**Hand-over: five-axis gantry CNC router for large plugs and moulds**

The buyer is an integrator who fits each machine to one customer's hall and adds their own controls, drive amplifiers and safety fence. This first customer cuts plugs, moulds and mock-ups in foam, wood and composite. Expect 30 machines a year.

**Cutting**
- Travel at the head's pivot: 2,000 mm across, 3,000 along, 900 up.
- Spindle: 7.5 kW, at least 20,000 rpm, for the customer's ISO 30 holders. Tool and holder weigh up to 5 kg; side load is 300 N.
- The tool turns through a full circle and tilts 100° from plumb either way.
- Parts are up to 500 mm high under a plumb tool standing 130 mm out of the spindle.
- Parts up to 1.0 x 1.9 m are also trimmed all round with the tool level, down to 160 mm above the table.
- Rapids: 50 m/min across and along, 12 m/min up.

**Table**
- 2,400 kg, spread.
- Existing clamps use M16 T-nuts to DIN 508 in 18 mm slots.
- People step onto it: top no higher than 300 mm.
- Parts 2.0 m wide come in from the front.

**Site**
- Floor space 5.0 m long by 4.0 m wide, with the operator's cabinet beside it. Headroom 3.7 m.
- The floor is up to 10 mm out of level.
- At most 5,000 kg in all. The door is 3.0 m wide and the crane lifts 2.5 t. It must go back together there without machining or rewiring.
- Supply: 400 V three-phase, 22 kW, and air at 6 bar.
- Fine, abrasive dust everywhere, all day.

**Our shop**
We weld, machine and assemble steel machine frames. Our press brake can't fold a channel deeper than it is wide, and we buy no dies or patterns for runs this short.

# The design

**What the cuts and the hall ask**

The cut is light, 300 N, but it acts a long way from any rail. The larger loads come from moving mass. I estimate 450 kg for carriage, ram and head, and 1,020 kg for everything that travels lengthwise. At 1 m/s these hold 225 J and 510 J.

**A 3 m stroke on a 5 m floor**

A moving table under a fixed bridge needs about 3.0 m of table plus 3.0 m of travel, so 6 m of floor. The table therefore stays still and the bridge moves.

Its rails could lie at floor level, with tall legs on the bridge. Braking at 13.3 kN would then act about 1.5 m above the rails, at the beam's centre, and pitch the trucks with 20 kN m. Rails on top of fixed walls 1,260 mm high cut that lever to about 0.28 m. The price is access from the sides, which this customer doesn't need.

**Walls within the weight limit**

Two solid concrete walls, 250 x 1,260 x 3,900 mm, would weigh 5.9 t. I weld each wall as a lattice of S235 tube with sheet infill. The top beam runs 320 mm past the rear post, because the rear end stop reaches 248 mm past it and the rail cover needs room to fold.

The front stays open. Two leaning braces leave 2.22 m between them at table height. A tie joins the walls at the rear.

**A low table with open slots**

One steel plate with milled T-slots would be at least 35 mm thick and weigh 2.7 t. Twelve planks of 205 x 17 mm weigh 1.2 t. The 18 mm gaps between them are the slots, and a steel channel under each gap forms a chamber of 32 x 13 mm for the nuts. The top lies at 262 mm.

The planks rest on eight 100 x 100 x 5 cross tubes. With 24 kN spread over them, each carries 3 kN and would sag about 1.2 mm over its 2,624 mm. A lengthwise spine on three feet supports them in the middle.

**Beam and hanging ram**

The beam is a 400 x 250 x 10 tube. With 450 kg at mid-span it bends 0.04 mm (FL³/48EI over 2,850 mm). Its height also gives room for two rails 300 mm apart, which resist the ram's overhang. Taking all 450 kg at the ram's centre, 500 mm ahead of the beam, gives 2.2 kN m. The cut adds 0.4 kN m. That makes about 4.3 kN on each of four blocks rated at 38.7 kN.

The ram is a 250 x 250 x 6 tube. It is not the soft part: 300 N at table height would bend it less than 0.03 mm.

**Driving and stopping the bridge**

A ball screw for a 3 m stroke would whip at these speeds, so both long axes use helical racks. The pinion moves 200 mm a turn; through a 10:1 reducer, 3,000 rpm gives 60 m/min.

- **Lengthwise:** one 9.5 N m servo on each truck gives 9.5 x 10 x 0.94 / 0.0318 = 2,800 N, so 5,600 N together.
- **Across:** a 5 N m servo gives 1,470 N.

After the cut, that leaves about 4 and 2 m/s², counting the motors' rotors.

With the rotors, the moving energy is about 670 and 280 J. At peak current, 13.3 and 3.8 kN stop the axes in about 50 and 73 mm. The buffers stand 80 mm beyond the switches. If the drives fail, one 360 J rubber damper takes the carriage. Two dampers share the bridge, but with the carriage at one end the nearer one gets about 410 J. That is too much for the same type, and a larger rubber one would bulge into the rail cover. The bridge therefore runs against oil dampers rated at 680 J each. Each goes through its end stop with an M45 nut on either side, and stays slim under load.

**Holding up the ram**

Ram and head weigh about 265 kg, or 2,600 N. A 63 mm air cylinder lifts 1,680 N at 6 bar, which leaves about 920 N on a 32 x 10 ball screw. Its servo gives 5,370 N, so it can still carry the full weight without air. The weight then puts 4.1 N m on a 12 N m brake.

**A head that turns past a full circle**

A fork would hold the spindle from both sides, but its second arm would get in the way inside moulds. I use a single steel arm and accept more flex.

Both rotary axes use the same hollow strain wave reducer, rated at 265 N m, with a frameless motor, brake and encoder. With the tool level, the cut asks 300 x 0.45 = 135 N m of the tilt axis; spindle, cradle and tool add about 60. The motor gives 4.3 x 100 x 0.75 = 320 N m, so the reducer sets the limit.

The cables hang 1.5 m down the ram and through the turning axis. Turning 220° either way twists them by about 145° a metre.

**Making thirty a year**

Frames are sawn tube and flat bar, welded and stress-relieved. Only then are the rail and rack seats milled in line. The seats are short lengths, which follow the tube's bow. Rails and racks lie against milled shoulders, so fitting them needs no aligning by eye.

Covers are 2 mm sheet, laser-cut and bent. The ram cover is 270 mm wide and 290 deep, more than our brake can fold, so one side is welded on. Drive housings are turned from aluminium, and the reducer mounts are milled plate.

**Keeping dust out and wires together**

Folding covers enclose the wall rails with their racks and the beam's rails, and a gaiter covers the screw below its nut. The beam's rack and the screw above the nut lie open, and the ram's rails rely on the blocks' double seals. A pump feeds every rail block, rack and the ball nut with oil. All electrical lines leave the machine at one connector on the left wall, and one conduit runs from there to the cabinet. The integrator can unplug the cabinet without rewiring it.

**Putting it up, and getting at it later**

The base is 2.66 m wide and goes through the door whole. The walls bolt to it against dowels. Then come tie, braces, table, trucks and beam. Ram, carriage and head are built together and hung on the beam's blocks by crane. The balance cylinder, cable chains and covers follow.

The corner feet are set from beside the posts, and the spine's feet with a key through the middle slot. Screwed hatches open to the cross drive, the oil pump and both sensor boards.

**Check against the brief**

- **Travel:** met, 2,000 x 3,000 x 900 mm. The rear 680 mm of the table lies beyond a plumb tool.
- **Spindle:** met, 7.5 kW, 24,000 rpm, ISO 30. Its maker must still confirm 5 kg tools and 300 N at the cutter.
- **Turn:** 440° in all, but missed in the last 19 mm towards each wall, where the tilt drive's cable sweeps 367 mm and the lining is 348 away. It is missed, too, in the front 247 mm of travel, as the controller keeps the head behind the walls' front ends and braces.
- **Tilt:** 120° either way, but missed in the top 250 mm of lift. There a tool pointing back and above level would meet the carriage, so the controller must bar that. The pivot is then at least 143 + 650 = 793 mm above the table, well over a 500 mm part, so before release I ask the buyer: is the full tilt needed up there? It is missed, too, in the last 102 mm towards each wall and the front 330 mm of travel, as a level tool reaches 450 mm. Unless the buyer can do without, each wall must move out by 102 mm and reach 330 mm further forward with its brace, which also frees the turn.
- **Part height:** met, a plumb tool clears the table by 593 mm.
- **Level trimming:** met, 143 mm above the table, for parts up to 1.1 x 2.1 m. Larger parts can't be trimmed level all round.
- **Rapids:** met by gearing, 60 and 15 m/min.
- **Table:** 262 mm high and slots to size, met. The 2,400 kg gives under 20 MPa in the cross tubes and under 45 in the spine; sag is to be tested.
- **Front loading:** met, 2.22 m.
- **Space:** met, 3.61 m wide and 4.34 long, or 3.81 and 4.67 if the walls are moved out and lengthened. The ram rises to 3.31 m.
- **Uneven floor:** met, the corner feet have about 18 mm of adjustment up and 23 down.
- **Mass:** estimated at 4,400 kg, heaviest lift under 1,020 kg, the beam with ram and head; to be weighed.
- **Moving in:** the base passes the door, and walls and bridge go in lengthwise. The trucks stay on the walls, because the beam's feet cover some of their block screws. Their motors unplug, and their switches unplug at the sensor board. The beam then travels with ram, cables and the connector's inserts as one piece of less than 1,020 kg, so nothing is rewired; to be tested on the first machine.
- **Supply:** not shown yet. The four axis servos and spindle are rated at 14.8 kW, and the 48 V supply 2.9. That leaves 4.3 kW for losses and the 24 V supply; I have to work out the full draw.
- **Dust:** to be tested, above all on the open cross rack, the upper part of the screw and the ram's rails. Rack and screw still need covers, and the cabinet's air slots a filter.

The weak spots stay open. The head is the softest link: I estimate 0.5 mm at the tool under 300 N, still to be tested, so finishing needs light cuts; will that do for the buyer? The wall rails stand on a 6 mm tube wall, away from its webs, and that wall will give more than the beam bends. Sideways sway of the walls is also untested. Both must be worked out before release, and ribs or braces added if needed. An emergency stop puts up to 212 N m on lengthwise reducers rated at 140, so I order them with an emergency rating of 280. That covers rare stops, not daily ones; the maker must say how many. The cross axis has only about 7 mm to spare before its buffer. At 1 m/s that is 7 ms for switch, relay and drive, too little. Its rapid must be capped at 50 m/min, which cuts the stop to about 51 mm.

design.py (build123d, millimetres) builds the pieces and their assembly, and ends with product, the parts list, where each made piece names the folder of its shop programs. Its other words: bodies: what moves as one, the first standing still; joins: how the copies of a body hold; joints: a tree, each at 0 in the pose drawn; after: joints that move first; stops: copies that meet at the end of a range; couples: gears, screws, belts and cables; cables: drawn only; order: each copy with the way it comes from, and how far; show: about six seconds of the product at work; slings: cloth or cord fast to two bodies; carries: the load of its use; yearly: how many are made in a year; spec: the ratings, loads, sizes and flows of such a product; drives: what moves each axis; tools: tool points with their payload; unit: two parts of one bought reducer or screw. Part 1 of 6:

FILE: design.py
"""High-rail five-axis gantry router: 2000 x 3000 x 900 travel, C/A head, 7.5 kW spindle."""

import math
from contextlib import contextmanager

from build123d import *


RIGHT, LEFT, BACK, FRONT, UP, DOWN = (1, 0, 0), (-1, 0, 0), (0, 1, 0), (0, -1, 0), (0, 0, 1), (0, 0, -1)
SIDES = (-1, 1)


def row(count, pitch, middle=0):
    return [middle + (k - (count - 1) / 2) * pitch for k in range(count)]


def grid(across, along, x=0, y=0):
    return [(x + i * across / 2, y + j * along / 2) for i in SIDES for j in SIDES]


def ring(circle, count, start=0):
    turns = [math.radians(start + 360 * k / count) for k in range(count)]
    return [(circle / 2 * math.cos(t), circle / 2 * math.sin(t)) for t in turns]


# ---------------------------------------------------------------- Shop standards
PITCH = {3: 0.5, 4: 0.7, 5: 0.8, 6: 1, 8: 1.25, 10: 1.5, 12: 1.75, 16: 2, 24: 3}
CLEAR = {3: 3.4, 4: 4.5, 5: 5.5, 6: 6.6, 8: 9, 10: 11, 12: 13.5, 16: 17.5, 24: 26}
HEAD = {3: 5.5, 4: 7, 5: 8.5, 6: 10, 8: 13, 10: 16, 12: 18, 16: 24}  # ISO 4762
COUNTERBORE = {6: 11, 8: 15, 12: 20}  # DIN 974
SHEET, BRACKET_SHEET = 2, 4  # the inner bend radius is one thickness
GRIND = 0.5  # stock on each ground face
PLATE, SEAT, PAD = 24, 15, 15  # plate ground from 25, seats milled down by 5 or more on their weldment, pads as rolled
SEAT_GAP = 40  # long seats are welded on in short lengths, which follow the tube's bow and lie within the mill's travel
LEAD_IN, FIT = 0.5, 0.04  # FIT: play of a spigot, or of a seat that is bonded with retaining compound
DOWEL, DOWEL_LENGTH = 8, 24
DOWEL_HOLE = DOWEL_LENGTH / 2 + 3

# ---------------------------------------------------------------- Walls; tubes are (width, height, wall)
WIDTH, LENGTH, WALL, WALL_TOP = 3200, 3900, 250, 1260
MID_Y, WALL_X, INNER_X = LENGTH / 2, (WIDTH - WALL) / 2, WIDTH / 2 - WALL
POST, TOP_BEAM, LATTICE = (WALL, 150, 6), (WALL, 200, 6), (WALL, 100, 5)
OVERHANG = 320  # of the top beams behind the rear posts
SOLE_Z, SOLE = 30, 25
POST_LENGTH = WALL_TOP - TOP_BEAM[1] - SOLE_Z - SOLE
POST_YS = row(2, LENGTH - POST[1], MID_Y)
SILL_Z, SILL_LENGTH = 150, LENGTH - 2 * POST[1]
BAYS = 4
BAY_W = (SILL_LENGTH - (BAYS - 1) * LATTICE[1]) / BAYS
BAY_H = (WALL_TOP - TOP_BEAM[1] - SILL_Z - 2 * LATTICE[1]) / 2
BAY_YS, MULLION_YS = row(BAYS, BAY_W + LATTICE[1], MID_Y), row(BAYS - 1, BAY_W + LATTICE[1], MID_Y)
BAY_ZS = (SILL_Z + LATTICE[1], SILL_Z + 2 * LATTICE[1] + BAY_H)
INFILL_DEPTH, INFILL_RECESS = 22, 2
LINING, LINING_Z = (3640, 1010), 235
END_PLATE_W, END_PLATE_TOP, END_PLATE_ZS = WALL - 2 * SHEET, 1370, {-1: 970, 1: WALL_TOP - TOP_BEAM[1]}
WALL_ENDS = {-1: 0, 1: LENGTH + OVERHANG}
CAP_Z, CAP_TOP, CAP_DEPTH, CAP_BEVEL = 875, 1385, 100, 25
CAP_SCREW_ZS = (1000, 1300)
FOOT_PLATE, FOOT_THREAD, SILL_FOOT_OUT = 100, 24, 60
SOLE_TONGUE, CORNER_FOOT_IN = 90, 120  # a corner foot stands beside its post, open to two spanners
FOOT_H, TALL_FOOT_H, FOOT_BASE, FOOT_HEXAGON, FOOT_KEY_HOLE = 85, 175, 7, 15, 15
BRACE, BRACE_LEAN, BRACE_LENGTH = (70, 50, 5), 22, 765
BRACE_TOP, BRACE_BOLTS, BRACE_PAD = (1395, 872), (45, 730), (50, 50, PAD)  # bolts: down from its top
BRACE_SLEEVE = (16, 2.5)
TIE, TIE_PLATE, TIE_BOLTS = (50, 150, 5), (130, 170), grid(90, 110)
TIE_Y, TIE_Z, TIE_LENGTH = LENGTH - TIE_PLATE[0] / 2, WALL_TOP - TOP_BEAM[1] / 2, 2 * (INNER_X - 2 * PAD)
RATING_PLATE, RATING_Z = (145, 55), 570

# ---------------------------------------------------------------- Base and table
BEARER, BASE_Z = (100, 100, 5), 175
SIDE_BAR = (LENGTH, BEARER[1], 10)
WALL_PAD, BASE_PAD, JOINT_PAD_L, CORNER_PAD_L = 19, 9, 200, 400  # milled pads meet at each end of a bearer
JOINT_GRIP = WALL_PAD + BASE_PAD + SIDE_BAR[2]
BEARER_LENGTH = 2 * (INNER_X - JOINT_GRIP)
BEARER_ROW = row(8, 500)
JOINT_BOLTS, JOINT_DOWEL, JOINT_DOWEL_AT = row(2, 150), 12, -150  # from the middle of a pad
SIDE_BAR_BOLTS, SIDE_BAR_DOWELS = [y + dy for y in BEARER_ROW for dy in JOINT_BOLTS], row(2, 2 * (BEARER_ROW[-1] + JOINT_DOWEL_AT))
SPINE, SPINE_LENGTH, SPINE_FEET = (100, 60, 5), 3600, row(3, 1500)
PACKING = (430, 40, 20)  # each carries two planks
PLANK, TABLE_SLOT = (3660, 205, 17), 18
SLOT_CHANNEL, CHANNEL_PLAY = (38, 16, 3), 0.4  # under each gap: a T-slot DIN 650-18 with a chamber of 32 x 13, for DIN 508 M16 nuts
PLANK_XS = row(12, PLANK[1] + TABLE_SLOT)
SLOT_XS = row(len(PLANK_XS) - 1, PLANK[1] + TABLE_SLOT)
PACKING_XS, PACKING_NOTCHES = SLOT_XS[::2], row(3, PLANK[1] + TABLE_SLOT)
PLANK_SCREWS = [(y, 60 * (-1) ** k) for k, y in enumerate(BEARER_ROW)]
PLANK_Z = BASE_Z + BEARER[1] / 2 + PACKING[2]
EDGE_STRIP, EDGE_STRIP_SCREWS = (PLANK[1], PLANK[2], 20), row(2, 140)  # one on each end of a plank, so the slots stay open
COUNTERSINK = 18  # ISO 10642 M8

# ---------------------------------------------------------------- Size 30 profile rails
RAIL_W, RAIL_H, RAIL_WAIST, RAIL_PITCH, RAIL_SINK = 28, 26, 20.5, 80, 12
BLOCK_L, BLOCK_STEEL, BLOCK_W, BLOCK_GAP, GUIDE_H = 97.4, 70, 60, 6, 45
BLOCK_SCREWS, BLOCK_THREAD, BLOCK_SINK = grid(40, 40), 10, 8.4
Y_RAIL, X_RAIL, Z_RAIL = 3720, 2680, 1480
SEAT_W, SHOULDER = 40, 3  # rails and racks are pushed against a shoulder of their seat
RAIL_SEAT_HOLES = {"Rail seat": 7, "Short rail seat": 6}
RAIL_SEAT_RUNS = {Y_RAIL: (6, 7, 7, 7, 7, 7, 6), X_RAIL: (7, 7, 6, 7, 7), Z_RAIL: (6, 7, 6)}  # screws in each length of seat
RAIL_SEAT, SHORT_RAIL_SEAT = ((holes * RAIL_PITCH - SEAT_GAP, SEAT_W, SEAT) for holes in RAIL_SEAT_HOLES.values())
STOP_PIN_OUT, STOP_PIN_AT = 8, (BLOCK_W + DOWEL) / 2  # the blocks lie against dowels

# ---------------------------------------------------------------- Rack drives of X and Y
MODULE, TEETH, TOOTH_PITCH, PRESSURE_ANGLE, BACKLASH = 2, 30, 20 / 3, 20, 0.1
HELIX = math.acos(math.pi * MODULE / TOOTH_PITCH)
PINION_R = TEETH * TOOTH_PITCH / (2 * math.pi)
PINION_HUB, PINION_WASHER, PINION_GUARD = (45, 14), (36, 6), (100, 95)
RACK, RACK_SCREW_PITCH, RACK_SINK = 24, 125, 7
RACK_SCREW_Y = -12  # from the pitch line
RACK_SEAT_Y = -16  # from the pitch line: the seat ends behind the roots, clear of the pinion
RACK_SHOULDER_Y = MODULE - RACK - RACK_SEAT_Y
Y_RACK, X_RACK, RACK_SEAT_HOLES = 3300, 2240, 3
Y_RACK_SEAT, X_RACK_SEAT = ((RACK_SEAT_HOLES * RACK_SCREW_PITCH - SEAT_GAP, 25, height) for height in (19, 9))
DRIVE_PLATE, DRIVE_SLOTS, DRIVE_SLOT_PLAY = (190, 130, 16), grid(156, 90), 4
PINION_WINDOW = 80
REDUCER_D, REDUCER_L, REDUCER_SPIGOT, REDUCER_SHAFT, REDUCER_SCREWS = 115, 115, 80, 25, ring(100, 4, 45)
SERVO, SERVO_FLANGE, SERVO_SPIGOT, SERVO_SCREWS = 130, 12, 110, ring(145, 4, 45)
SERVO_SHAFT, SERVO_SHAFT_L, SERVO_PLUG = 22, 55, 30
X_SERVO_L, Y_SERVO_L, Z_SERVO_L = 150, 188, 216
SERVO_PLUGS = (75, 22)  # power and encoder, down from the motor's end
SHAFT_KEY, PINION_KEY, TIGHT = (6, 6, 22), (8, 7, 32), 0.02  # DIN 6885 keys; TIGHT: interference of a press fit
BUFFER, BUFFER_STUD, STOP_AXIS = (62, 55), (12, 18), 40
OIL_DAMPER, DAMPER_PROUD, DAMPER_BUTTON, DAMPER_NUT = (45, 95), 12, (42, 20), (55, 10)  # for Y: thread and length of its body, which stands proud of the stop block
STOP_BLOCK, X_STOP_BLOCK = (75, 60, 70), (75, 80, 30)
STRIKER, STRIKER_SCREWS, STRIKER_SINK = (60, 30, 55), row(2, 34), 13
FLAG, SENSOR_D, SENSOR_L, SENSOR_HOLE, SENSOR_GAP, SENSOR_ROW = (120, 16, 40), 12, 65, 12.5, 2, row(2, 100)
FLAG_BEYOND = SENSOR_ROW[1] + (SENSOR_D + FLAG[0]) / 2

# ---------------------------------------------------------------- Bridge
Y_TRAVEL, X_TRAVEL, Z_TRAVEL = 3000, 2000, 900  # between the limit switches
OVERRUN, Z_OVERRUN = 80, 10  # from there to the buffers: from full speed the drives stop Y in 50 and X in 73
STROKE_Y = 2180  # middle of the trucks' stroke: the plumb tool starts at the table's front edge
TRUCK_Z = WALL_TOP + SEAT + GUIDE_H
TRUCK_L, TRUCK_IN, TRUCK_OUT = 500, -85, 135  # x outward from the wall's middle
Y_RAIL_OUT, Y_BLOCKS = -50, row(4, 126)
Y_PINION, Y_SENSOR_OUT, Y_STOP_OUT = (20, -175), 90, 15
Y_STRIKER_YS, Y_STOP_PINS = row(2, TRUCK_L - STRIKER[1]), [(Y_RAIL_OUT + STOP_PIN_AT, y) for y in Y_BLOCKS[1::2]]
OIL_HOLE, TRUCK_MANIFOLD_OUT = (115, 85), 30
PINION_DROP = TRUCK_Z + PLATE + DRIVE_PLATE[2] - WALL_TOP - Y_RACK_SEAT[2]
Y_BELLOWS_H, Y_BELLOWS_Z, Y_FOLDS, FOLD = 102, WALL_TOP + 3, 84, 24
Y_BELLOWS_L = {e: abs(y - MID_Y) - TRUCK_L / 2 - 2 * SHEET for e, y in WALL_ENDS.items()}
Y_FRAME_XS, Y_FRAME_Z, Y_FRAME_GATES = row(2, 140), TRUCK_Z + PLATE / 2, ((210, 45), (110, 76))
BEAM, BEAM_LENGTH, BEAM_FACE = (250, 400, 10), 3100, 1890
BEAM_Y, BEAM_Z = BEAM_FACE + BEAM[0] / 2, TRUCK_Z + PLATE + SEAT + BEAM[1] / 2
BEAM_TOP = BEAM_Z + BEAM[1] / 2
BEAM_FOOT = (340, 150, SEAT)
FOOT_ROWS = row(2, 298)
FOOT_BOLTS, FOOT_DOWELS = [(y, x) for y in FOOT_ROWS for x in row(3, 50)], [(y, -25) for y in FOOT_ROWS]
BEAM_CAP, BEAM_PORT, BEAM_PORT_Z = 6, 60, -110
BEAM_BOARD_Z, PUMP_SCREWS = 70, [(x, 160) for x in row(2, 110)]
X_RAIL_ZS, X_BLOCKS = row(2, 300, BEAM_Z), row(2, 350)
X_PITCH_Y, X_SENSOR_Y = 1940, 2090
X_BELLOWS_Y, X_BELLOWS_H, X_BELLOWS_DEPTH, X_FOLDS = 1760, 460, 145, 56
X_FRAME_GATE, X_FRAME_SCREWS = (40, 408), [(30, z) for z in row(2, 240)]
COVER_X, COVER_W, COVER_L, COVER_Z = 1400, 400, 660, 1310
SMALL_TUBE = (40, 40, 5)
COVER_TOP = BEAM_TOP + SMALL_TUBE[1] + SHEET
COVER_H, COVER_NOTCH = COVER_TOP - COVER_Z, (205, 60)
COVER_RAIL_L, COVER_RAIL_XS, COVER_SCREW_YS = 500, (30, 125), row(2, 460)
SERVICE_WINDOW, SERVICE_Z, SERVICE_HATCH, SERVICE_SCREWS = (360, 290), 1625, (420, 320), grid(390, 220)
BELLOWS_PLATE = (420, BEAM_FACE - X_BELLOWS_Y, 10)

# ---------------------------------------------------------------- Ram and carriage
RAM_X, RAM_Y = -140, 1390
RAM, RAM_Z, RAM_LENGTH = (250, 250, 6), 720, 1385
RAM_BACK, RAM_TOP = RAM_Y + RAM[1] / 2, RAM_Z + RAM_LENGTH
RAM_FLANGE, RAM_FLANGE_BORE, RAM_BOLTS, RAM_DOWELS = 19, 180, grid(190, 190), [(-103, 0), (103, 30)]
RAM_PORT, RAM_PORT_Y, RAM_PORT_Z = 60, 55, 1080
Z_RAIL_XS, Z_RAIL_Z, Z_BLOCK_ZS = row(2, 170), 1370, (1595, 2045)
RAM_COVER, RAM_COVER_Y, RAM_COVER_LIP = (270, 290), 1240, 60
RAM_COVER_Z, RAM_NOTCH_Z, RAM_SEAM_Z, RAM_HOOD_TOP, SEAM = 630, 850, 2015, 2400, 3
COVER_STRIP, COVER_STRIP_Y, COVER_STRIP_Z = (1230, 50, 8), 1340, 1485
RAM_COVER_SCREW_ZS, RAM_HOOD_SCREW_ZS = row(4, 360, 1440), (2040, 2085)
BAR_Y = RAM_BACK + SEAT + GUIDE_H
BACK_Y = BEAM_FACE - SEAT - GUIDE_H - PLATE
CARRIAGE_W, CHEEKS_W, CARRIAGE_Z, CARRIAGE_TOP = 450, 270, 1360, 2100
WING_TOP, X_STRIKER_XS = 1758, row(2, CARRIAGE_W - STRIKER[1])  # the wings of the back run inside the bellows
CHEEK_RISE, BLOCK_BAR = 35, (560, 85, PLATE)  # the raised head turns under the cheeks
ACCESS, NUT_ACCESS = 60, (110, 60)  # windows for the driver
SHELF_Z = BEAM_TOP + X_RACK_SEAT[2] + PINION_DROP - DRIVE_PLATE[2] - PLATE
SHELF_TOP, SHELF_Y, SHELF_TONGUE = SHELF_Z + PLATE, BACK_Y + PLATE, (90, 2260)
HOOD_Y, HOOD_BACK, HOOD_Z, HOOD_TOP = 1680, 2110, 1802, 2120
HOOD_SCREW_YS, HOOD_GATE, HOOD_GATE_X = (1870, 2070), (70, 110), -160
HOOD_VENT, HOOD_VENTS = (120, 8), [(x, y) for x in row(2, 150) for y in row(5, 20, 190)]
HATCH, HATCH_LAP, HATCH_NUTS, HATCH_SCREWS, CLINCH_HOLE = (220, 240), 25, [(x, -200) for x in row(2, 246)], row(2, 420), 6.4
SHELF_BOARD = (150, 2040)
X_BELLOWS_END = COVER_X - BELLOWS_PLATE[2] - SHEET

# Ball screw 32 x 10 with its bearings
SCREW_D, SCREW_LEAD, SCREW_Y, SCREW_Z = 32, 10, 1580, 1973  # SCREW_Z: its upper shoulder
JOURNAL, JOURNAL_L, JOURNAL_THREAD, DRIVE_END, DRIVE_END_L, TAIL_L = 25, 65, 18, 20, 30, 20
NUT_D, NUT_L, NUT_FLANGE, NUT_FLATS, NUT_FLANGE_T = 50, 90, 80, 62, 12
NUT_SCREWS = [p for p in ring(65, 8) if abs(p[0]) > 1]
BEARING_D, BEARING_W = 52, 15
BEARING_BLOCK, BEARING_LIP, BEARING_LIP_BORE = (96, 90, 38), 8.2, 44  # the rings stand 0.2 proud, so the cap clamps them
BEARING_AXIS = SCREW_Y - RAM_BACK - SEAT - BEARING_BLOCK[1] / 2
BEARING_BOLTS, BEARING_CAP, BEARING_CAP_SCREWS = row(2, 76), (70, 8), grid(48, 48)
BEARING_PAD, BEARING_DOWELS, CIRCLIP = (110, 40, SEAT), row(2, 30), (30, 23.9, 1.2)
COUPLING_GUARD, GUARD_TAB, GUARD_SCREWS = (94, 88), (50, 12), row(2, 30)
SPACER, SPACER_BORE, LOCK_NUT, COUPLING = (33, 18), 25.1, (38, 12), (55, 74)
STOP_RING, STOP_TUBE = (50, 34, 20), (50, 34, 100)
GAITER, GAITER_CUFF, GAITER_FOLDS = (88, 56), (76, 2), 40  # it folds up round the stop tube
NUT_TOP = SCREW_Z - BEARING_LIP - STOP_RING[2] - Z_OVERRUN
TAIL_BLOCK_Z = NUT_TOP - NUT_L - (Z_TRAVEL + Z_OVERRUN) - STOP_TUBE[2]
SCREW_L = SCREW_Z - TAIL_BLOCK_Z + BEARING_LIP
NUT_HOUSING, NUT_AXIS, NUT_BOLTS, NUT_DOWELS = (90, 100, 70), -10, grid(60, 40), row(2, 60)
NUT_HOUSING_Z = NUT_TOP - NUT_FLANGE_T - NUT_HOUSING[2] / 2
WEB, WEB_Y = (CHEEKS_W - 2 * PAD, 120, PLATE), SCREW_Y - NUT_AXIS + NUT_HOUSING[1] / 2
MOTOR_PLATE, MOTOR_PLATE_TAIL = 15, (150, 72)

# Balance cylinder, ISO 15552, bore 63
CYLINDER, CYLINDER_STROKE, CYLINDER_BASE, CYLINDER_CAP, CYLINDER_COLLAR = 75, 930, 121, 40, (45, 27)
CYLINDER_X, CYLINDER_Y, CYLINDER_Z, CYLINDER_SCREWS = -190, 1545, 1700, grid(56.5, 56.5)
ROD, ROD_Z, ROD_THREAD_L, ROD_DRAWN_IN = 20, 748, 32, 37
ROD_LUG, ROD_LUG_Y = (130, 90, PAD), 1505
CYLINDER_SHELF = (45, 125)  # half its width, and its reach along the cheek

# ---------------------------------------------------------------- Head; z of a rotary drive runs from the reducer's seat to its output
MOUNT, HEAD_SINK, OUTPUT_PLATE, OUTPUT_SINK, PILOT = 49, 17, 29, 7, 3  # plates ground from 50 and 30
WAVE_D, WAVE_FLANGE, WAVE_BODY, WAVE_DEPTH, WAVE_NOSE = 175, 14, 140, 40, 26
WAVE_OUT_D, WAVE_OUT_Z, WAVE_SHAFT, WAVE_BORE, WAVE_IN_D, WAVE_IN_Z = 118, 30, 55, 46, 64, -48
WAVE_CIRCLE, OUTPUT_CIRCLE = 158, 88
WAVE_SCREWS, OUTPUT_SCREWS, INPUT_SCREWS, HOUSING_SCREWS = ring(WAVE_CIRCLE, 12), ring(OUTPUT_CIRCLE, 12), ring(55, 6), ring(WAVE_CIRCLE, 6, 15)
OUTPUT_DOWEL, OUTPUT_DOWEL_HOLES, OUTPUT_THREAD, INPUT_THREAD = ring(OUTPUT_CIRCLE, 1, 15), ring(OUTPUT_CIRCLE, 2, 75), 12, 7
TOOLING_HOLES = ring(WAVE_CIRCLE, 3, 45)  # they hold the arm on the mill, and the flanges cover them
STATOR_D, STATOR_BORE, STACK, STACK_Z, WINDING, ROTOR_BORE = 115, 87, 25, -76, 6, 72
HOUSING_D, HOUSING_FLANGE, HOUSING_SPIGOT, HOUSING_ROOM, HOUSING_FLOOR, HOUSING_END = 134, 10, 4, 111, -85, -95
TAIL_BEARING, TAIL_LIP, TAIL_FLOAT = (45, 58, 7), 53, 0.5  # 6809: tight on the hub, free to slide in the housing
TAIL_SEAT, STATOR_SEAT, HUB_TAIL, HOUSING_PILOT = TAIL_BEARING[1] + FIT, STATOR_D + FIT, TAIL_BEARING[0] - FIT, WAVE_BODY - 0.1
HUB_D, HUB_BORE, HUB_SHOULDER, HUB_FLATS, HUB_STEP, HUB_END = 76, 38, 47, 43, -76.5, -132
BRAKE, BRAKE_HUB, BRAKE_RECESS, BRAKE_SCREWS = (90, 22), 56, 2, ring(81, 3, 60)
ENCODER, ENCODER_SCREWS = (72, 10), ring(65, 2, 90)
FLATS_Z, READER_Z = HOUSING_END - BRAKE_RECESS, HOUSING_END - BRAKE[1] + BRAKE_RECESS
DRIVE_CAP_L, DRIVE_CAP_BORE, DRIVE_CAP_END, DRIVE_CAP_SCREWS = 46, 110, 6, ring(122, 4, 45)
LEAD_HOLE, LEAD_HOLE_AT, PLUG_AT, PLUG_THREAD, DRIVE_PLUG = 5.5, (50, 0), (40, 0), (20, 6), 40
LINER, LINER_L, LINER_SEAT = (35, 1.5), 202, 35.2
LINER_BUSH, BUSH_FLANGE, EDGE_BUSH = 39, (47, 2), (30, 8, 3)
C_SEAT_Z = RAM_Z - RAM_FLANGE - MOUNT
YOKE_Z, A_Z, YOKE_W = C_SEAT_Z - WAVE_OUT_Z + PILOT - OUTPUT_PLATE, 405, 190
SPINDLE, SPINDLE_L, SPINDLE_NOSE = 143, 455, 320  # SPINDLE_NOSE: from the A axis
SPINDLE_BOX, SPINDLE_BOX_Z, SPINDLE_GLAND, COWL = (72, 42, 165), 55, 25, (133, 72)
SPINDLE_SCREWS, SPINDLE_SINK = grid(100, 90, 155), 9
SPINDLE_KEYWAY, SPINDLE_KEYWAY_Z = (95, DOWEL, 5), 160  # a dowel at each of its ends locates the spindle
SPINDLE_DOWELS = row(2, SPINDLE_KEYWAY[0] - DOWEL, SPINDLE_KEYWAY_Z)
DRAWBAR_PORT = (-35, -82, 20)  # mouth of its push-in elbow
CRADLE_W, CRADLE_REACH = 140, 225
A_SEAT_Y = SPINDLE / 2 + OUTPUT_PLATE + WAVE_OUT_Z - PILOT
ARM_BOLTS, ARM_SINK, ARM_DOWELS, ARM_PORT, ARM_PORT_DOWN = row(4, 50), 13, row(2, 100), 30, 28  # the port passes an M23 plug
TAPER, TAPER_L = (31.75, 17.75), 48  # ISO 30, 7:24
HOLDER_L, CUTTER, CUTTER_GRIP = 60, (16, 110), 40
TOOL_REACH = SPINDLE_NOSE + HOLDER_L + CUTTER[1] - CUTTER_GRIP

# ---------------------------------------------------------------- Cable chains: (width, links before the bend, links after it, degrees of bend)
LINK, LINK_H, LINK_SIDE, BEND_LINKS = 75, 45, 7, 6
Y_CHAIN, X_CHAIN = (100, 10, 13, 180), (100, 7, 9, 180)
Z_CHAIN = (65, 5, 18, 172.5)
FORK_L, FORK_FLOOR, FORK_SCREWS = 70, 6, grid(40, 40)
FORK_OUT = LINK_H / 2 + 2 + FORK_FLOOR
CHAIN_SPAN = LINK / math.sin(math.pi / 2 / BEND_LINKS)
TRAY, TRAY_OUT, TRAY_ARM_L = (130, 40), 75, 140
Y_TRAY, X_TRAY, X_TRAY_ARMS = (900, 3960), (-1390, 1300), row(4, 800)  # from and to
Y_CHAIN_X, Y_BRACKET_Y, Y_BRACKET = -WIDTH / 2 - TRAY_OUT, 2050, (110, 44, 80)
Y_CHAIN_Y = Y_BRACKET_Y + (Y_CHAIN[2] - Y_CHAIN[1]) * LINK
Y_CHAIN_Z = TRUCK_Z + PLATE - Y_BRACKET[1] - FORK_OUT - CHAIN_SPAN
Y_BRACKET_SCREWS = row(2, 50)
X_CHAIN_X, X_CHAIN_Y = RAM_X + (X_CHAIN[2] - X_CHAIN[1]) * LINK, BEAM_FACE + BEAM[0] + TRAY_OUT
X_CHAIN_Z = SHELF_Z - FORK_OUT - CHAIN_SPAN
Z_BRACKET, Z_BRACKET_AXIS, Z_CHAIN_Y, ROOF_PORT_Y = (40, 80, 70), 42, 1920, 1916
Z_CHAIN_X = RAM_COVER[0] / 2 + Z_BRACKET_AXIS
CONNECTOR, CONNECTOR_CUT, CONNECTOR_SCREWS = (146, 90, 60), (100, 46), grid(112, 66)
CONNECTOR_PLATE = (146, 230, 8)
CONNECTOR_BEHIND, PANEL_BEHIND = 15, 40
PUMP_OUTLET, PUMP_PLATE = (58, 85, 50), 4
AIR_UNIT, AIR_UNIT_Z, AIR_UNIT_SCREWS, AIR_PORT, EARTH_AT = 50, 130, row(2, 36), 15, (-40, 140)
AIR_BRANCH, BRANCH_D = -17, 10  # the second outlet, for the tool release
VALVE, VALVE_AT, VALVE_SCREWS, VALVE_PORTS = (22, 100, 24), (48, 100), [(0, 8), (0, 42)], (25, -12, -36)  # supply, work and coil
AIR_FITTING, EARTH_LUG, LOCK_WASHER, GROMMET, CABLE_CLAMP = 22, (12, 26.5, 1), (11.8, 6.1, 1.6), (52, 68, 2.5), (30, 14, 76)
BEAM_EARTH, SHELF_EARTH, RAM_EARTH, CABINET_EARTH = (-80, 40), (-200, 130), (45, -105), (330, 565)
LANE = (12, 11)  # pitch of the cables in a chain
HANGER_Y = RAM_PORT_Y + LANE[1] / 2
MANIFOLD, MANIFOLD_Z, MANIFOLD_SCREWS, MANIFOLD_OUTLETS = (130, 20, 18), 1975, row(2, 114), row(10, 10)
TRUCK_MANIFOLD, TRUCK_MANIFOLD_SCREWS, TRUCK_OUTLETS = (80, 20, 18), row(2, 64), row(5, 10)
NOZZLE, NOZZLE_AT, NOZZLE_INLET = (12, 15), 62, 8  # beside each pinion, over the rack's teeth
OIL_WAY, SHELF_OIL_WAY, BAR_OIL_WAYS = 9, (5, 20), row(2, 290)
BOARD, BOARD_SCREWS, STANDOFF = (100, 60, 1.6), grid(90, 50), 10
BOARD_INPUTS, BOARD_TRUNK, BOARD_PLUG_H = [(x, -17) for x in row(4, 19)], (20, 19), 12

# ---------------------------------------------------------------- Cabinet housing; the controller in it is left out
CABINET_W, CABINET_D, CABINET_H, CABINET_KNEE, CABINET_SLANT = 650, 660, 1800, 1310, 80
CABINET_AT, CABINET_TURN = (-2240, 15), 6
PLINTH, PLINTH_L = (40, 80, 3), 560
SCREEN_LEAN = math.degrees(math.atan2(CABINET_SLANT, CABINET_H - CABINET_KNEE))
DOOR_W, DOOR_DEPTH, DOOR_LAP = 620, 20, 25
LOWER_DOOR, UPPER_DOOR, KEYBOARD_DOOR = (485, 785), (1012, 260), (1232, 140)  # middle and height
SCREEN_DOOR = (250, 480)  # up the slant from the knee
LOCK_X, SCREEN_LOCK_X, BUTTONS, PANEL_HOLE = 220, 262, [(-120, 295), (35, 295)], 22.5
SCREEN, SCREEN_X, SCREEN_CUT, SCREEN_SCREWS = (480, 300, 8), -15, (430, 250), grid(455, 275)
FAN, FAN_AT, FAN_CUT, FAN_SCREWS = (220, 320, 12), (395, 1610), (175, 270), grid(195, 295)
SOCKET_AT = (200, 565)
SWITCH, SWITCH_AT, SWITCH_CUT, SWITCH_SCREWS, SWITCH_BEHIND = (72, 72, 8), (110, 1010), (48, 48), grid(60, 60), 60
MAINS_GLAND, MAINS_GLAND_L, MAINS_AT = (32, 12), 35, (200, 250)  # in the back
KEYBOARD_BOX = (578, 200, 110)  # shuts the keyboard's room off from the live gear
CABINET_VENTS = [(x, y) for x in row(2, 150, CABINET_D / 2) for y in row(10, 20, 350)]
HINGE, HINGE_PIN, HINGE_LEAF, HINGE_AXIS, HINGE_IN, DOOR_SWING = (16, 50), (9, 16), 6, 9, 33, 180
HINGE_X, HINGE_GROOVE = -(CABINET_W + HINGE_LEAF) / 2, (7.4, 5)
LOCK_DEPTH, LOCK_SQUARE, CAM, CAM_GRIP = DOOR_DEPTH + SHEET, 8, (18, 4), 8
MAGNET, MAGNET_X, FINGER_GAP = (16, DOOR_DEPTH - SHEET), 296, 120


# ================================================================ Features
ON, UNDER = (Align.CENTER, Align.CENTER, Align.MIN), (Align.CENTER, Align.CENTER, Align.MAX)
STANDING = (Align.CENTER, Align.MIN)
CUT = Mode.SUBTRACT
FLIP = Rot(180, 0, 0)


def at(x, y, z, up=UP, along=None):
    """A place whose z points up and whose x points along."""
    return Location(Plane((x, y, z), x_dir=along or (BACK if up[0] else RIGHT), z_dir=up))


def spots(points, z=0, place=Location(), up=UP):
    return [place * at(x, y, z, up) for x, y in points]


def line(xs, y=0):
    return [(x, y) for x in xs]


def disc(d, z0, z1, mode=Mode.ADD, centres=((0, 0),)):
    with Locations(*spots(centres, min(z0, z1))):
        Cylinder(d / 2, abs(z1 - z0), align=ON, mode=mode)


def block(x0, x1, y0, y1, z0, z1, mode=Mode.ADD):
    with Locations(((x0 + x1) / 2, (y0 + y1) / 2, (z0 + z1) / 2)):
        Box(abs(x1 - x0), abs(y1 - y0), abs(z1 - z0), mode=mode)


def drill(places, d, depth):
    with Locations(*places):
        Cylinder(d / 2, depth, align=UNDER, mode=CUT)


def tap_blind(places, thread, depth):
    drill(places, thread, depth)
    drill(places, round(thread - PITCH[thread], 1), depth + 3 * PITCH[thread])


def counterbore(places, thread, sink, depth):
    drill(places, CLEAR[thread], depth)
    drill(places, COUNTERBORE[thread], sink)


def countersink(places, d, bore):
    with Locations(*places):
        Cone(bore / 2, d / 2, (d - bore) / 2, align=UNDER, mode=CUT)


def seat_bore(place, d, depth):
    drill([place], d, depth)
    countersink([place], d + 2 * LEAD_IN, d)


def window(place, width, height, depth, radius=3):
    with BuildSketch(Plane(place)) as opening:
        RectangleRounded(width, height, radius)
    extrude(opening.sketch, amount=-depth, mode=CUT)


def outline(points, thickness, radius=0):
    with BuildSketch() as blank:
        Polygon(*points, align=None)
        if radius:
            fillet(blank.vertices(), radius)
    extrude(blank.sketch, amount=thickness, dir=UP)


def rounded(width, height, radius, z0, z1, centre=(0, 0)):
    with BuildSketch(Plane.XY.offset(z0)) as blank:
        with Locations(centre):
            RectangleRounded(width, height, radius)
    extrude(blank.sketch, amount=z1 - z0)


def octagon(across, corner, z0, z1):
    with BuildSketch(Plane.XY.offset(z0)) as blank:
        Rectangle(across, across)
        chamfer(blank.vertices(), corner)
    extrude(blank.sketch, amount=z1 - z0)


def hexagon(flats, z0, z1, mode=Mode.ADD):
    with BuildSketch(Plane.XY.offset(z0)) as blank:
        RegularPolygon(flats / 2, 6, major_radius=False)
    extrude(blank.sketch, amount=z1 - z0, mode=mode)


def tube(section, length, start=0):
    """Cold-formed hollow section along z, EN 10219."""
    width, height, wall = section
    with BuildSketch(Plane.XY.offset(start)) as profile:
        RectangleRounded(width, height, 2 * wall)
        RectangleRounded(width - 2 * wall, height - 2 * wall, wall, mode=CUT)
    extrude(profile.sketch, amount=length)


def turned(points):
    with BuildSketch(Plane.XZ) as half:
        Polygon(*[(d / 2, z) for d, z in points], align=None)
    revolve(half.sketch, Axis.Z)


def fold(points, length, plane=Plane.XY, thickness=SHEET):
    """Bent sheet: points are the corners of its outside, turning left."""
    outer = [Vector(p) for p in points]
    normals = [Vector(0, 0, 1).cross(b - a).normalized() for a, b in zip(outer, outer[1:])]
    inner = [p + (m + n) * (thickness / (1 + m.dot(n))) for p, m, n in zip(outer, normals[:1] + normals, normals + normals[-1:])]
    with BuildSketch(plane) as profile:
        Polygon(*outer, *inner[::-1], align=None)
        for corners, radius in ((outer, 2 * thickness), (inner, thickness)):
            fillet([profile.vertices().sort_by_distance(corner)[0] for corner in corners[1:-1]], radius)
    extrude(profile.sketch, amount=length, dir=plane.z_dir)


def channel(width, depth):
    return [(-width / 2, depth), (-width / 2, 0), (width / 2, 0), (width / 2, depth)]


def arch(width, height):
    return [(width / 2, 0), (width / 2, height), (-width / 2, height), (-width / 2, 0)]


def pan(width, height, depth):
    """A panel on z = 0 with four flanges and relieved corners."""
    relief = 3 * SHEET
    fold(channel(width, depth), height - 2 * relief, Plane.XZ.offset(relief - height / 2))
    fold(channel(height, depth), width - 2 * relief, Plane.YZ.offset(relief - width / 2))


def gable(width, height):
    """The sheet that closes an arch or channel of this outer size."""
    with BuildSketch() as blank:
        Rectangle(width - 2 * SHEET, height - SHEET, align=STANDING)
        fillet(blank.vertices().group_by(Axis.Y)[-1], SHEET)
    extrude(blank.sketch, amount=SHEET)


def tongue(width, reach, thickness, corner=6):
    """A plate, round about the origin, that reaches along +x."""
    with BuildSketch() as blank:
        Circle(width / 2)
        Rectangle(reach, width, align=(Align.MIN, Align.CENTER))
        fillet(blank.vertices().group_by(Axis.X)[-1], corner)
    extrude(blank.sketch, amount=thickness)


def rail_screws(length):
    return line(row(length // RAIL_PITCH + 1, RAIL_PITCH))


def rack_screws(length, y=0):
    return line(row(length // RACK_SCREW_PITCH + 1, RACK_SCREW_PITCH), y)


def cut_tube(section, length):
    with BuildPart() as piece:
        tube(section, length)
    return piece.part


def round_tube(section, length):
    d, wall = section
    with BuildPart() as piece:
        disc(d, 0, length)
        disc(d - 2 * wall, 0, length, CUT)
    return piece.part


def flat_bar(size, *holes):
    """A length of flat bar on z = 0, with through holes given as (points, diameter)."""
    with BuildPart() as bar:
        Box(*size, align=ON)
        for points, d in holes:
            drill(spots(points, size[2]), d, size[2])
    return bar.part


def shouldered_seat(size, shoulder_y, screws, thread):
    """A bar for a rail or rack, which lies against the shoulder on its -y side."""
    length, width, height = size
    with BuildPart() as seat:
        Box(*size, align=ON)
        block(-length / 2, length / 2, -width / 2, shoulder_y, height, height + SHOULDER)
        drill(spots(screws, height), thread, height)
    return seat.part


def rail_seat(size):
    return shouldered_seat(size, -RAIL_W / 2, rail_screws(size[0]), 8)


def make_rail_seat():
    return rail_seat(RAIL_SEAT)


def make_short_rail_seat():
    return rail_seat(SHORT_RAIL_SEAT)


def rack_seat(size):
    return shouldered_seat(size, RACK_SHOULDER_Y, rack_screws(size[0], RACK_SCREW_Y - RACK_SEAT_Y), 6)


# ================================================================ Walls
def make_post():
    return cut_tube(POST, POST_LENGTH)


def make_top_beam():
    return cut_tube(TOP_BEAM, LENGTH + OVERHANG)


def make_mid_rail():
    return cut_tube(LATTICE, SILL_LENGTH)


def make_mullion():
    return cut_tube(LATTICE, BAY_H)


def make_sill():
    with BuildPart() as sill:
        tube(LATTICE, SILL_LENGTH, -SILL_LENGTH / 2)
        drill([at(SILL_FOOT_OUT, LATTICE[1] / 2, 0, BACK)], CLEAR[FOOT_THREAD], LATTICE[2])
    return sill.part


def make_sole_plate():
    with BuildPart() as sole:
        rounded(POST[0], POST[1] + SOLE_TONGUE, 2 * POST[2], 0, SOLE, (0, SOLE_TONGUE / 2))
        drill([at(0, CORNER_FOOT_IN, SOLE)], FOOT_THREAD, SOLE)
    return sole.part


def make_foot_plate():
    return flat_bar((FOOT_PLATE, FOOT_PLATE, SOLE), ([(0, 0)], FOOT_THREAD))


def make_infill_panel():
    with BuildPart() as panel:
        pan(BAY_W, BAY_H, INFILL_DEPTH)
    return panel.part


def make_lining():
    with BuildPart() as lining:
        rounded(*LINING, 3, 0, SHEET)
    return lining.part


def end_plate(foot):
    height = END_PLATE_TOP - foot
    rounded(END_PLATE_W, height, 3, 0, PAD, (0, height / 2))
    drill(spots(line(Y_FRAME_XS, Y_FRAME_Z - foot), PAD), 5, PAD)


def make_wall_end_plate():
    foot = END_PLATE_ZS[-1]
    with BuildPart() as plate:
        end_plate(foot)
        tap_blind([at(s * END_PLATE_W / 2, z - foot, PAD / 2, (s, 0, 0)) for s in SIDES for z in CAP_SCREW_ZS], 5, 10)
    return plate.part


def make_rear_end_plate():
    with BuildPart() as plate:
        end_plate(END_PLATE_ZS[1])
    return plate.part


def make_wall_cap():
    height = CAP_TOP - CAP_Z
    with BuildPart() as cap:
        fold([(0, 0), (CAP_DEPTH, 0), (CAP_DEPTH, height - CAP_BEVEL), (CAP_DEPTH - CAP_BEVEL, height), (0, height)], END_PLATE_W)
    return cap.part


def make_wall_cap_side():
    height = CAP_TOP - CAP_Z
    with BuildPart() as side:
        outline([(0, 0), (CAP_DEPTH, 0), (CAP_DEPTH, height - CAP_BEVEL), (CAP_DEPTH - CAP_BEVEL, height), (0, height)], SHEET, 2 * SHEET)
        drill([at(PAD / 2, z - CAP_Z, SHEET) for z in CAP_SCREW_ZS], CLEAR[5], SHEET)
    return side.part


def joint_pad(thickness, hole):
    return flat_bar((JOINT_PAD_L, BEARER[1], thickness), (line(JOINT_BOLTS), hole))


def corner_pad(thickness, hole):
    return flat_bar((CORNER_PAD_L, BEARER[1], thickness), (line(JOINT_BOLTS), hole), (line([JOINT_DOWEL_AT]), JOINT_DOWEL))


def make_wall_joint_pad():
    return joint_pad(WALL_PAD, 16)


def make_wall_corner_pad():
    return corner_pad(WALL_PAD, 16)


def make_y_rack_seat():
    return rack_seat(Y_RACK_SEAT)


def stop_block(size, hole):
    return flat_bar(size, ([(STOP_AXIS - size[0] / 2, 0)], hole))


def make_stop_block():
    return stop_block(STOP_BLOCK, OIL_DAMPER[0] + 1)


def make_x_stop_block():
    return stop_block(X_STOP_BLOCK, BUFFER_STUD[0])


def make_striker():
    """Flush with the end of a truck or of the carriage, so that the buffer bears with its whole face."""
    with BuildPart() as striker:
        Box(*STRIKER, align=ON)
        tap_blind(spots(line(STRIKER_SCREWS), up=DOWN), 12, 25)
    return striker.part


def make_switch_flag():
    return flat_bar(FLAG)


def make_brace():
    with BuildPart() as brace:
        tube(BRACE, BRACE_LENGTH + BRACE[0], -BRACE_LENGTH)
        split(bisect_by=Plane.XY.rotated((0, -BRACE_LEAN, 0)), keep=Keep.BOTTOM)
        drill([at(0, BRACE[1] / 2, -down, BACK) for down in BRACE_BOLTS], BRACE_SLEEVE[0] + 0.1, BRACE[1])
    return brace.part


def make_brace_sleeve():
    return round_tube(BRACE_SLEEVE, BRACE[1])


def make_brace_pad():
    return flat_bar(BRACE_PAD, ([(0, 0)], 10))


def make_rear_tie():
    return cut_tube(TIE, TIE_LENGTH)


def make_tie_flange():
    return flat_bar((*TIE_PLATE, PAD), (TIE_BOLTS, CLEAR[12]))


def make_tie_pad():
    return flat_bar((*TIE_PLATE, PAD), (TIE_BOLTS, 12))


def make_rating_plate():
    with BuildPart() as plate:
        rounded(*RATING_PLATE, 4, 0, SHEET)
    return plate.part


# ================================================================ Base and table
def make_bearer():
    return cut_tube(BEARER, BEARER_LENGTH)


def make_base_side_bar():
    return flat_bar(SIDE_BAR, (line(SIDE_BAR_BOLTS), CLEAR[16]), (line(SIDE_BAR_DOWELS), JOINT_DOWEL))


def make_base_joint_pad():
    return joint_pad(BASE_PAD, CLEAR[16])


def make_base_corner_pad():
    return corner_pad(BASE_PAD, CLEAR[16])


def make_spine():
    with BuildPart() as spine:
        tube(SPINE, SPINE_LENGTH, -SPINE_LENGTH / 2)
        drill([at(0, SPINE[1] / 2, z, BACK) for z in SPINE_FEET], CLEAR[FOOT_THREAD], SPINE[1])
    return spine.part


def make_packing_bar():
    _, width, height = PACKING
    with BuildPart() as bar:
        Box(*PACKING, align=ON)
        with Locations(*spots(line(PACKING_NOTCHES), height)):
            Box(SLOT_CHANNEL[0] + CHANNEL_PLAY, width, SLOT_CHANNEL[1], align=UNDER, mode=CUT)
        drill(spots(line(row(2, PLANK[1] + TABLE_SLOT, -PLANK_SCREWS[0][1])), height), 8, height)
    return bar.part


def make_slot_channel():
    """Its holes let dust out; in the middle slot they pass the key for the spine's feet."""
    width, height, wall = SLOT_CHANNEL
    with BuildPart() as floor:
        Box(PLANK[0], width, height, align=ON)
        block(-PLANK[0] / 2, PLANK[0] / 2, wall - width / 2, width / 2 - wall, wall, height, CUT)
        drill(spots(line(SPINE_FEET), wall), FOOT_KEY_HOLE, wall)
    return floor.part


def make_table_plank():
    with BuildPart() as plank:
        Box(*PLANK, align=ON)
        drill(spots(PLANK_SCREWS, PLANK[2]), CLEAR[8], PLANK[2])
        countersink(spots(PLANK_SCREWS, PLANK[2]), COUNTERSINK, CLEAR[8])
        tap_blind([at(s * PLANK[0] / 2, y, PLANK[2] / 2, (s, 0, 0)) for s in SIDES for y in EDGE_STRIP_SCREWS], 6, 12)
    return plank.part


def make_table_edge_strip():
    return flat_bar(EDGE_STRIP, (line(EDGE_STRIP_SCREWS), CLEAR[6]))


# ================================================================ Bridge
def truck_plate(side):
    with BuildPart() as truck:
        outline([(TRUCK_IN, -TRUCK_L / 2), (TRUCK_OUT, -TRUCK_L / 2), (TRUCK_OUT, TRUCK_L / 2), (TRUCK_IN, TRUCK_L / 2)], PLATE, 4)
        drill([at(*Y_PINION, PLATE)], PINION_WINDOW, PLATE)
        for y in Y_BLOCKS:
            counterbore(spots(BLOCK_SCREWS, PLATE, Pos(Y_RAIL_OUT, y)), 8, BLOCK_SINK, PLATE)
        drill(spots(DRIVE_SLOTS, PLATE, Pos(*Y_PINION)), 10, PLATE)
        drill([at(Y_SENSOR_OUT, y, PLATE) for y in SENSOR_ROW], SENSOR_HOLE, PLATE)
        drill([at(*OIL_HOLE, PLATE)], SENSOR_HOLE, PLATE)
        drill(spots(Y_STOP_PINS, up=DOWN), DOWEL, DOWEL_LENGTH - STOP_PIN_OUT + 2)
        counterbore([at(Y_STOP_OUT + x, y, PLATE) for x in STRIKER_SCREWS for y in Y_STRIKER_YS], 12, STRIKER_SINK, PLATE)
        tap_blind([at(TRUCK_MANIFOLD_OUT, y, 0, DOWN) for y in TRUCK_MANIFOLD_SCREWS], 5, 10)
        tap_blind([at(Y_PINION[0] + PINION_R, Y_PINION[1] + NOZZLE_AT, 0, DOWN)], 6, 10)
        tap_blind([at(x, s * TRUCK_L / 2, PLATE / 2, (0, s, 0)) for s in SIDES for x in Y_FRAME_XS], 5, 10)
        foot = at(0, BEAM_Y - MID_Y, PLATE, UP, BACK)
        drill(spots(FOOT_BOLTS, 0, foot), 12, PLATE)
        drill(spots(FOOT_DOWELS, 0, foot), DOWEL, PLATE)
        if side < 0:
            tap_blind([at(TRUCK_OUT, Y_BRACKET_Y - MID_Y + y, PLATE / 2, RIGHT) for y in Y_BRACKET_SCREWS], 6, 14)
            mirror(about=Plane.YZ, mode=Mode.REPLACE)
    return truck.part


def make_left_truck_plate():
    return truck_plate(-1)


def make_right_truck_plate():
    return truck_plate(1)


def make_drive_plate():
    thick = DRIVE_PLATE[2]
    with BuildPart() as plate:
        Box(*DRIVE_PLATE, align=ON)
        seat_bore(at(0, 0, thick), REDUCER_SPIGOT, thick)
        with BuildSketch():  # the slots set the mesh
            with Locations(*DRIVE_SLOTS):
                SlotCenterToCenter(DRIVE_SLOT_PLAY, CLEAR[10])
        extrude(amount=thick, mode=CUT)
        drill(spots(REDUCER_SCREWS, up=DOWN), CLEAR[8], thick)
        countersink(spots(REDUCER_SCREWS, up=DOWN), COUNTERSINK, CLEAR[8])
    return plate.part


def make_pinion_washer():
    d, thick = PINION_WASHER
    with BuildPart() as washer:
        disc(d, 0, thick)
        drill([at(0, 0, thick)], CLEAR[8], thick)
        countersink([at(0, 0, thick)], COUNTERSINK, CLEAR[8])
    return washer.part


def make_y_bellows_frame():
    with BuildPart() as frame:
        rounded(WALL, Y_BELLOWS_H, 1, 0, SHEET, (0, Y_BELLOWS_H / 2))
        for width, height in Y_FRAME_GATES:  # for rail, rack and flag, and for the buffer
            window(at(0, 0, SHEET), width, 2 * height, SHEET)
        drill(spots(line(Y_FRAME_XS, Y_FRAME_Z - Y_BELLOWS_Z), SHEET), CLEAR[5], SHEET)
    return frame.part


def make_bridge_beam():
    return cut_tube(BEAM, BEAM_LENGTH)


def make_beam_foot():
    return flat_bar(BEAM_FOOT, (FOOT_BOLTS, CLEAR[12]), (FOOT_DOWELS, DOWEL))


def make_beam_cap():
    with BuildPart() as cap:
        rounded(BEAM[0] - BEAM[2], BEAM[1] - BEAM[2], 1.5 * BEAM[2], 0, BEAM_CAP)
        drill([at(0, BEAM_PORT_Z, BEAM_CAP)], BEAM_PORT, BEAM_CAP)
        drill(spots(BOARD_SCREWS, BEAM_CAP, Pos(0, BEAM_BOARD_Z)), 3, BEAM_CAP)
        drill(spots([*PUMP_SCREWS, BEAM_EARTH], BEAM_CAP), 6, BEAM_CAP)
    return cap.part


def make_x_rack_seat():
    return rack_seat(X_RACK_SEAT)


def make_bellows_plate():
    return flat_bar(BELLOWS_PLATE, ([(z, y - BELLOWS_PLATE[1] / 2) for y, z in X_FRAME_SCREWS], 5))


def make_x_bellows_frame():
    with BuildPart() as frame:
        rounded(X_BELLOWS_DEPTH, X_BELLOWS_H, 1, 0, SHEET, (X_BELLOWS_DEPTH / 2, 0))
        window(at(X_BELLOWS_DEPTH, 0, SHEET), 2 * (X_BELLOWS_DEPTH - X_FRAME_GATE[0]), X_FRAME_GATE[1], SHEET)
        drill(spots(X_FRAME_SCREWS, SHEET), CLEAR[5], SHEET)
    return frame.part


def make_cover_rail():
    with BuildPart() as rail:
        tube(SMALL_TUBE, COVER_RAIL_L, -COVER_RAIL_L / 2)
        drill([at(0, -SMALL_TUBE[1] / 2, y, FRONT) for y in COVER_SCREW_YS], 5, SMALL_TUBE[2])
    return rail.part


def make_end_cover():
    with BuildPart() as cover:
        fold(arch(COVER_L, COVER_H), COVER_W)
        block(-COVER_L / 2, COVER_L / 2, 0, COVER_NOTCH[1], 0, COVER_NOTCH[0], CUT)  # the bellows pass here
        drill([at(y, COVER_H, x, BACK) for x in COVER_RAIL_XS for y in COVER_SCREW_YS], CLEAR[5], SHEET)
    return cover.part


def make_end_cover_outer_side():
    middle = at(0, SERVICE_Z - COVER_Z, SHEET)
    with BuildPart() as side:
        gable(COVER_L, COVER_H)
        window(middle, *SERVICE_WINDOW, SHEET, 10)
        drill(spots(SERVICE_SCREWS, 0, middle), CLINCH_HOLE, SHEET)
    return side.part

def make_service_hatch():
    """For the oil tank on the right, and the board on the left."""
    with BuildPart() as hatch:
        rounded(*SERVICE_HATCH, 10, 0, SHEET)
        drill(spots(SERVICE_SCREWS, SHEET), CLEAR[6], SHEET)
    return hatch.part


def make_end_cover_inner_side():
    foot, play = COVER_Z + COVER_NOTCH[1], 4
    with BuildPart() as side:
        gable(COVER_L, COVER_TOP - foot)
        window(at(BEAM_Y - MID_Y, 0, SHEET), BEAM[0] + 2 * play, 2 * (BEAM_TOP + play - foot), SHEET)
        block(BEAM_Y - MID_Y, X_CHAIN_Y + X_CHAIN[0] / 2 - MID_Y, 0, X_CHAIN_Z + LINK_H - foot, 0, SHEET, CUT)  # cable way
    return side.part


# ================================================================ Carriage
def make_carriage_back():
    wide, narrow, shoulder, top = CARRIAGE_W / 2, CHEEKS_W / 2, WING_TOP - CARRIAGE_Z, CARRIAGE_TOP - CARRIAGE_Z
    with BuildPart() as back:
        outline([(-wide, 0), (wide, 0), (wide, shoulder), (narrow, shoulder), (narrow, top), (-narrow, top), (-narrow, shoulder), (-wide, shoulder)], PLATE, 4)
        for x in X_BLOCKS:
            for z in X_RAIL_ZS:
                drill(spots(BLOCK_SCREWS, PLATE, Pos(x, z - CARRIAGE_Z)), CLEAR[8], PLATE)
        for x in Z_RAIL_XS:
            for z in Z_BLOCK_ZS:
                window(at(x, z - CARRIAGE_Z, PLATE), ACCESS, ACCESS, PLATE, 8)
        window(at(0, NUT_HOUSING_Z - CARRIAGE_Z, PLATE), *NUT_ACCESS, PLATE, 8)
        tap_blind(spots(line(MANIFOLD_SCREWS, MANIFOLD_Z - CARRIAGE_Z), up=DOWN), 5, 10)
        drill(spots(line(X_BLOCKS, X_RAIL_ZS[1] + STOP_PIN_AT - CARRIAGE_Z), PLATE), DOWEL, PLATE)
        drill([at(x, BEAM_Z + z - CARRIAGE_Z, PLATE) for x in X_STRIKER_XS for z in STRIKER_SCREWS], CLEAR[12], PLATE)
    return back.part


def make_carriage_cheek():
    depth, height = BACK_Y - BAR_Y - PLATE, CARRIAGE_TOP - CARRIAGE_Z
    with BuildPart() as cheek:
        outline([(0, CHEEK_RISE), (depth, CHEEK_RISE), (depth, height), (0, height)], PAD)
        drill(spots(X_FRAME_SCREWS, PAD, Pos(X_BELLOWS_Y - BAR_Y - PLATE, BEAM_Z - CARRIAGE_Z)), 5, PAD)
    return cheek.part


BLOCK_BAR_X, BLOCK_BAR_Z = (CHEEKS_W - BLOCK_BAR[1]) / 2, sum(Z_BLOCK_ZS) / 2
BLOCK_BAR_SCREWS = [(z - BLOCK_BAR_Z + u, Z_RAIL_XS[1] - BLOCK_BAR_X + v) for z in Z_BLOCK_ZS for u, v in BLOCK_SCREWS]
Z_STOP_PINS = [(z - BLOCK_BAR_Z, Z_RAIL_XS[1] + STOP_PIN_AT - BLOCK_BAR_X) for z in Z_BLOCK_ZS]


def make_block_bar():
    with BuildPart() as bar:
        Box(*BLOCK_BAR, align=ON)
        drill(spots(BLOCK_BAR_SCREWS, PLATE), CLEAR[8], PLATE)
        drill(spots(line(BAR_OIL_WAYS, Z_RAIL_XS[1] - BLOCK_BAR_X), PLATE), OIL_WAY, PLATE)
        drill(spots(Z_STOP_PINS, up=DOWN), DOWEL, DOWEL_LENGTH - STOP_PIN_OUT + 2)
    return bar.part


def make_carriage_web():
    return flat_bar(WEB, (NUT_BOLTS, CLEAR[10]), (line(NUT_DOWELS), DOWEL))


def make_carriage_shelf():
    wide, narrow, depth, reach = CARRIAGE_W / 2, SHELF_TONGUE[0] / 2, HOOD_BACK - SHELF_Y, SHELF_TONGUE[1] - SHELF_Y
    pinion = at(0, X_PITCH_Y + PINION_R - SHELF_Y, PLATE, UP, BACK)
    with BuildPart() as shelf:
        outline([(-wide, 0), (wide, 0), (wide, depth), (narrow, depth), (narrow, reach), (-narrow, reach), (-narrow, depth), (-wide, depth)], PLATE, 4)
        drill([pinion], PINION_WINDOW, PLATE)
        drill(spots(DRIVE_SLOTS, 0, pinion), 10, PLATE)
        drill(spots(line(SENSOR_ROW, X_SENSOR_Y - SHELF_Y), PLATE), SENSOR_HOLE, PLATE)
        drill(spots(FORK_SCREWS, PLATE, Pos(0, X_CHAIN_Y - SHELF_Y)), CLEAR[5], PLATE)
        tap_blind(spots(BOARD_SCREWS, PLATE, Pos(SHELF_BOARD[0], SHELF_BOARD[1] - SHELF_Y)), 3, 8)
        tap_blind([at(*SHELF_EARTH, PLATE)], 6, 10)
        drill([at(*SHELF_OIL_WAY, PLATE)], OIL_WAY, PLATE)
        tap_blind([at(NOZZLE_AT, X_PITCH_Y - SHELF_Y, 0, DOWN)], 6, 10)
        tap_blind([at(x, depth, PLATE / 2, BACK) for x in HATCH_SCREWS], 5, 10)
        tap_blind([at(s * wide, y - SHELF_Y, PLATE / 2, (s, 0, 0)) for s in SIDES for y in HOOD_SCREW_YS], 5, 10)
    return shelf.part


def make_pinion_guard():
    width, depth = PINION_GUARD
    with BuildPart() as guard:
        fold(channel(width, depth), SHELF_Z - BEAM_TOP - SEAM)
        block(-width / 2, width / 2, width / 2 + PINION_R - MODULE - SEAM, depth, 0, X_RACK_SEAT[2] + RACK, CUT)  # the rack passes here
    return guard.part


def make_cylinder_shelf():
    half, reach = CYLINDER_SHELF
    cheek, step = -CHEEKS_W / 2 - CYLINDER_X, BAR_Y - CYLINDER_Y
    with BuildPart() as shelf:
        outline([(-half, -half), (half, -half), (half, step), (cheek, step), (cheek, reach), (-half, half)], PAD, 2)
        drill([at(0, 0, PAD)], CYLINDER_COLLAR[0] + 1, PAD)
        drill(spots(CYLINDER_SCREWS, PAD), CLEAR[8], PAD)
    return shelf.part


def make_nut_housing():
    _, depth, height = NUT_HOUSING
    with BuildPart() as housing:
        Box(*NUT_HOUSING, align=ON)
        seat_bore(at(0, NUT_AXIS, height), NUT_D, height)
        tap_blind(spots(NUT_SCREWS, height, Pos(0, NUT_AXIS)), 8, 16)
        tap_blind(spots(NUT_BOLTS, 0, at(0, depth / 2, height / 2, BACK)), 10, 19)
        drill([at(x, depth / 2, height / 2, BACK) for x in NUT_DOWELS], DOWEL, DOWEL_HOLE)
    return housing.part


def make_carriage_hood():
    width, height = CARRIAGE_W + 2 * SHEET, HOOD_TOP - HOOD_Z
    with BuildPart() as hood:
        fold(arch(width, height), HOOD_BACK - HOOD_Y)
        drill([at(Z_CHAIN_X, height, HOOD_BACK - ROOF_PORT_Y, BACK)], RAM_PORT, SHEET)
        for across, along in (HATCH, (HATCH[0] + 2 * (HATCH_LAP + SEAM), 3 * SHEET)):  # under the hatch, and under its bend
            window(at(0, height, 0, BACK), across, 2 * along, SHEET)
        drill([at(x, height, -y, BACK) for x, y in HATCH_NUTS], CLINCH_HOLE, SHEET)
        drill([at(s * width / 2, SHELF_Z + PLATE / 2 - HOOD_Z, HOOD_BACK - y, (s, 0, 0)) for s in SIDES for y in HOOD_SCREW_YS], CLEAR[5], SHEET)
    return hood.part
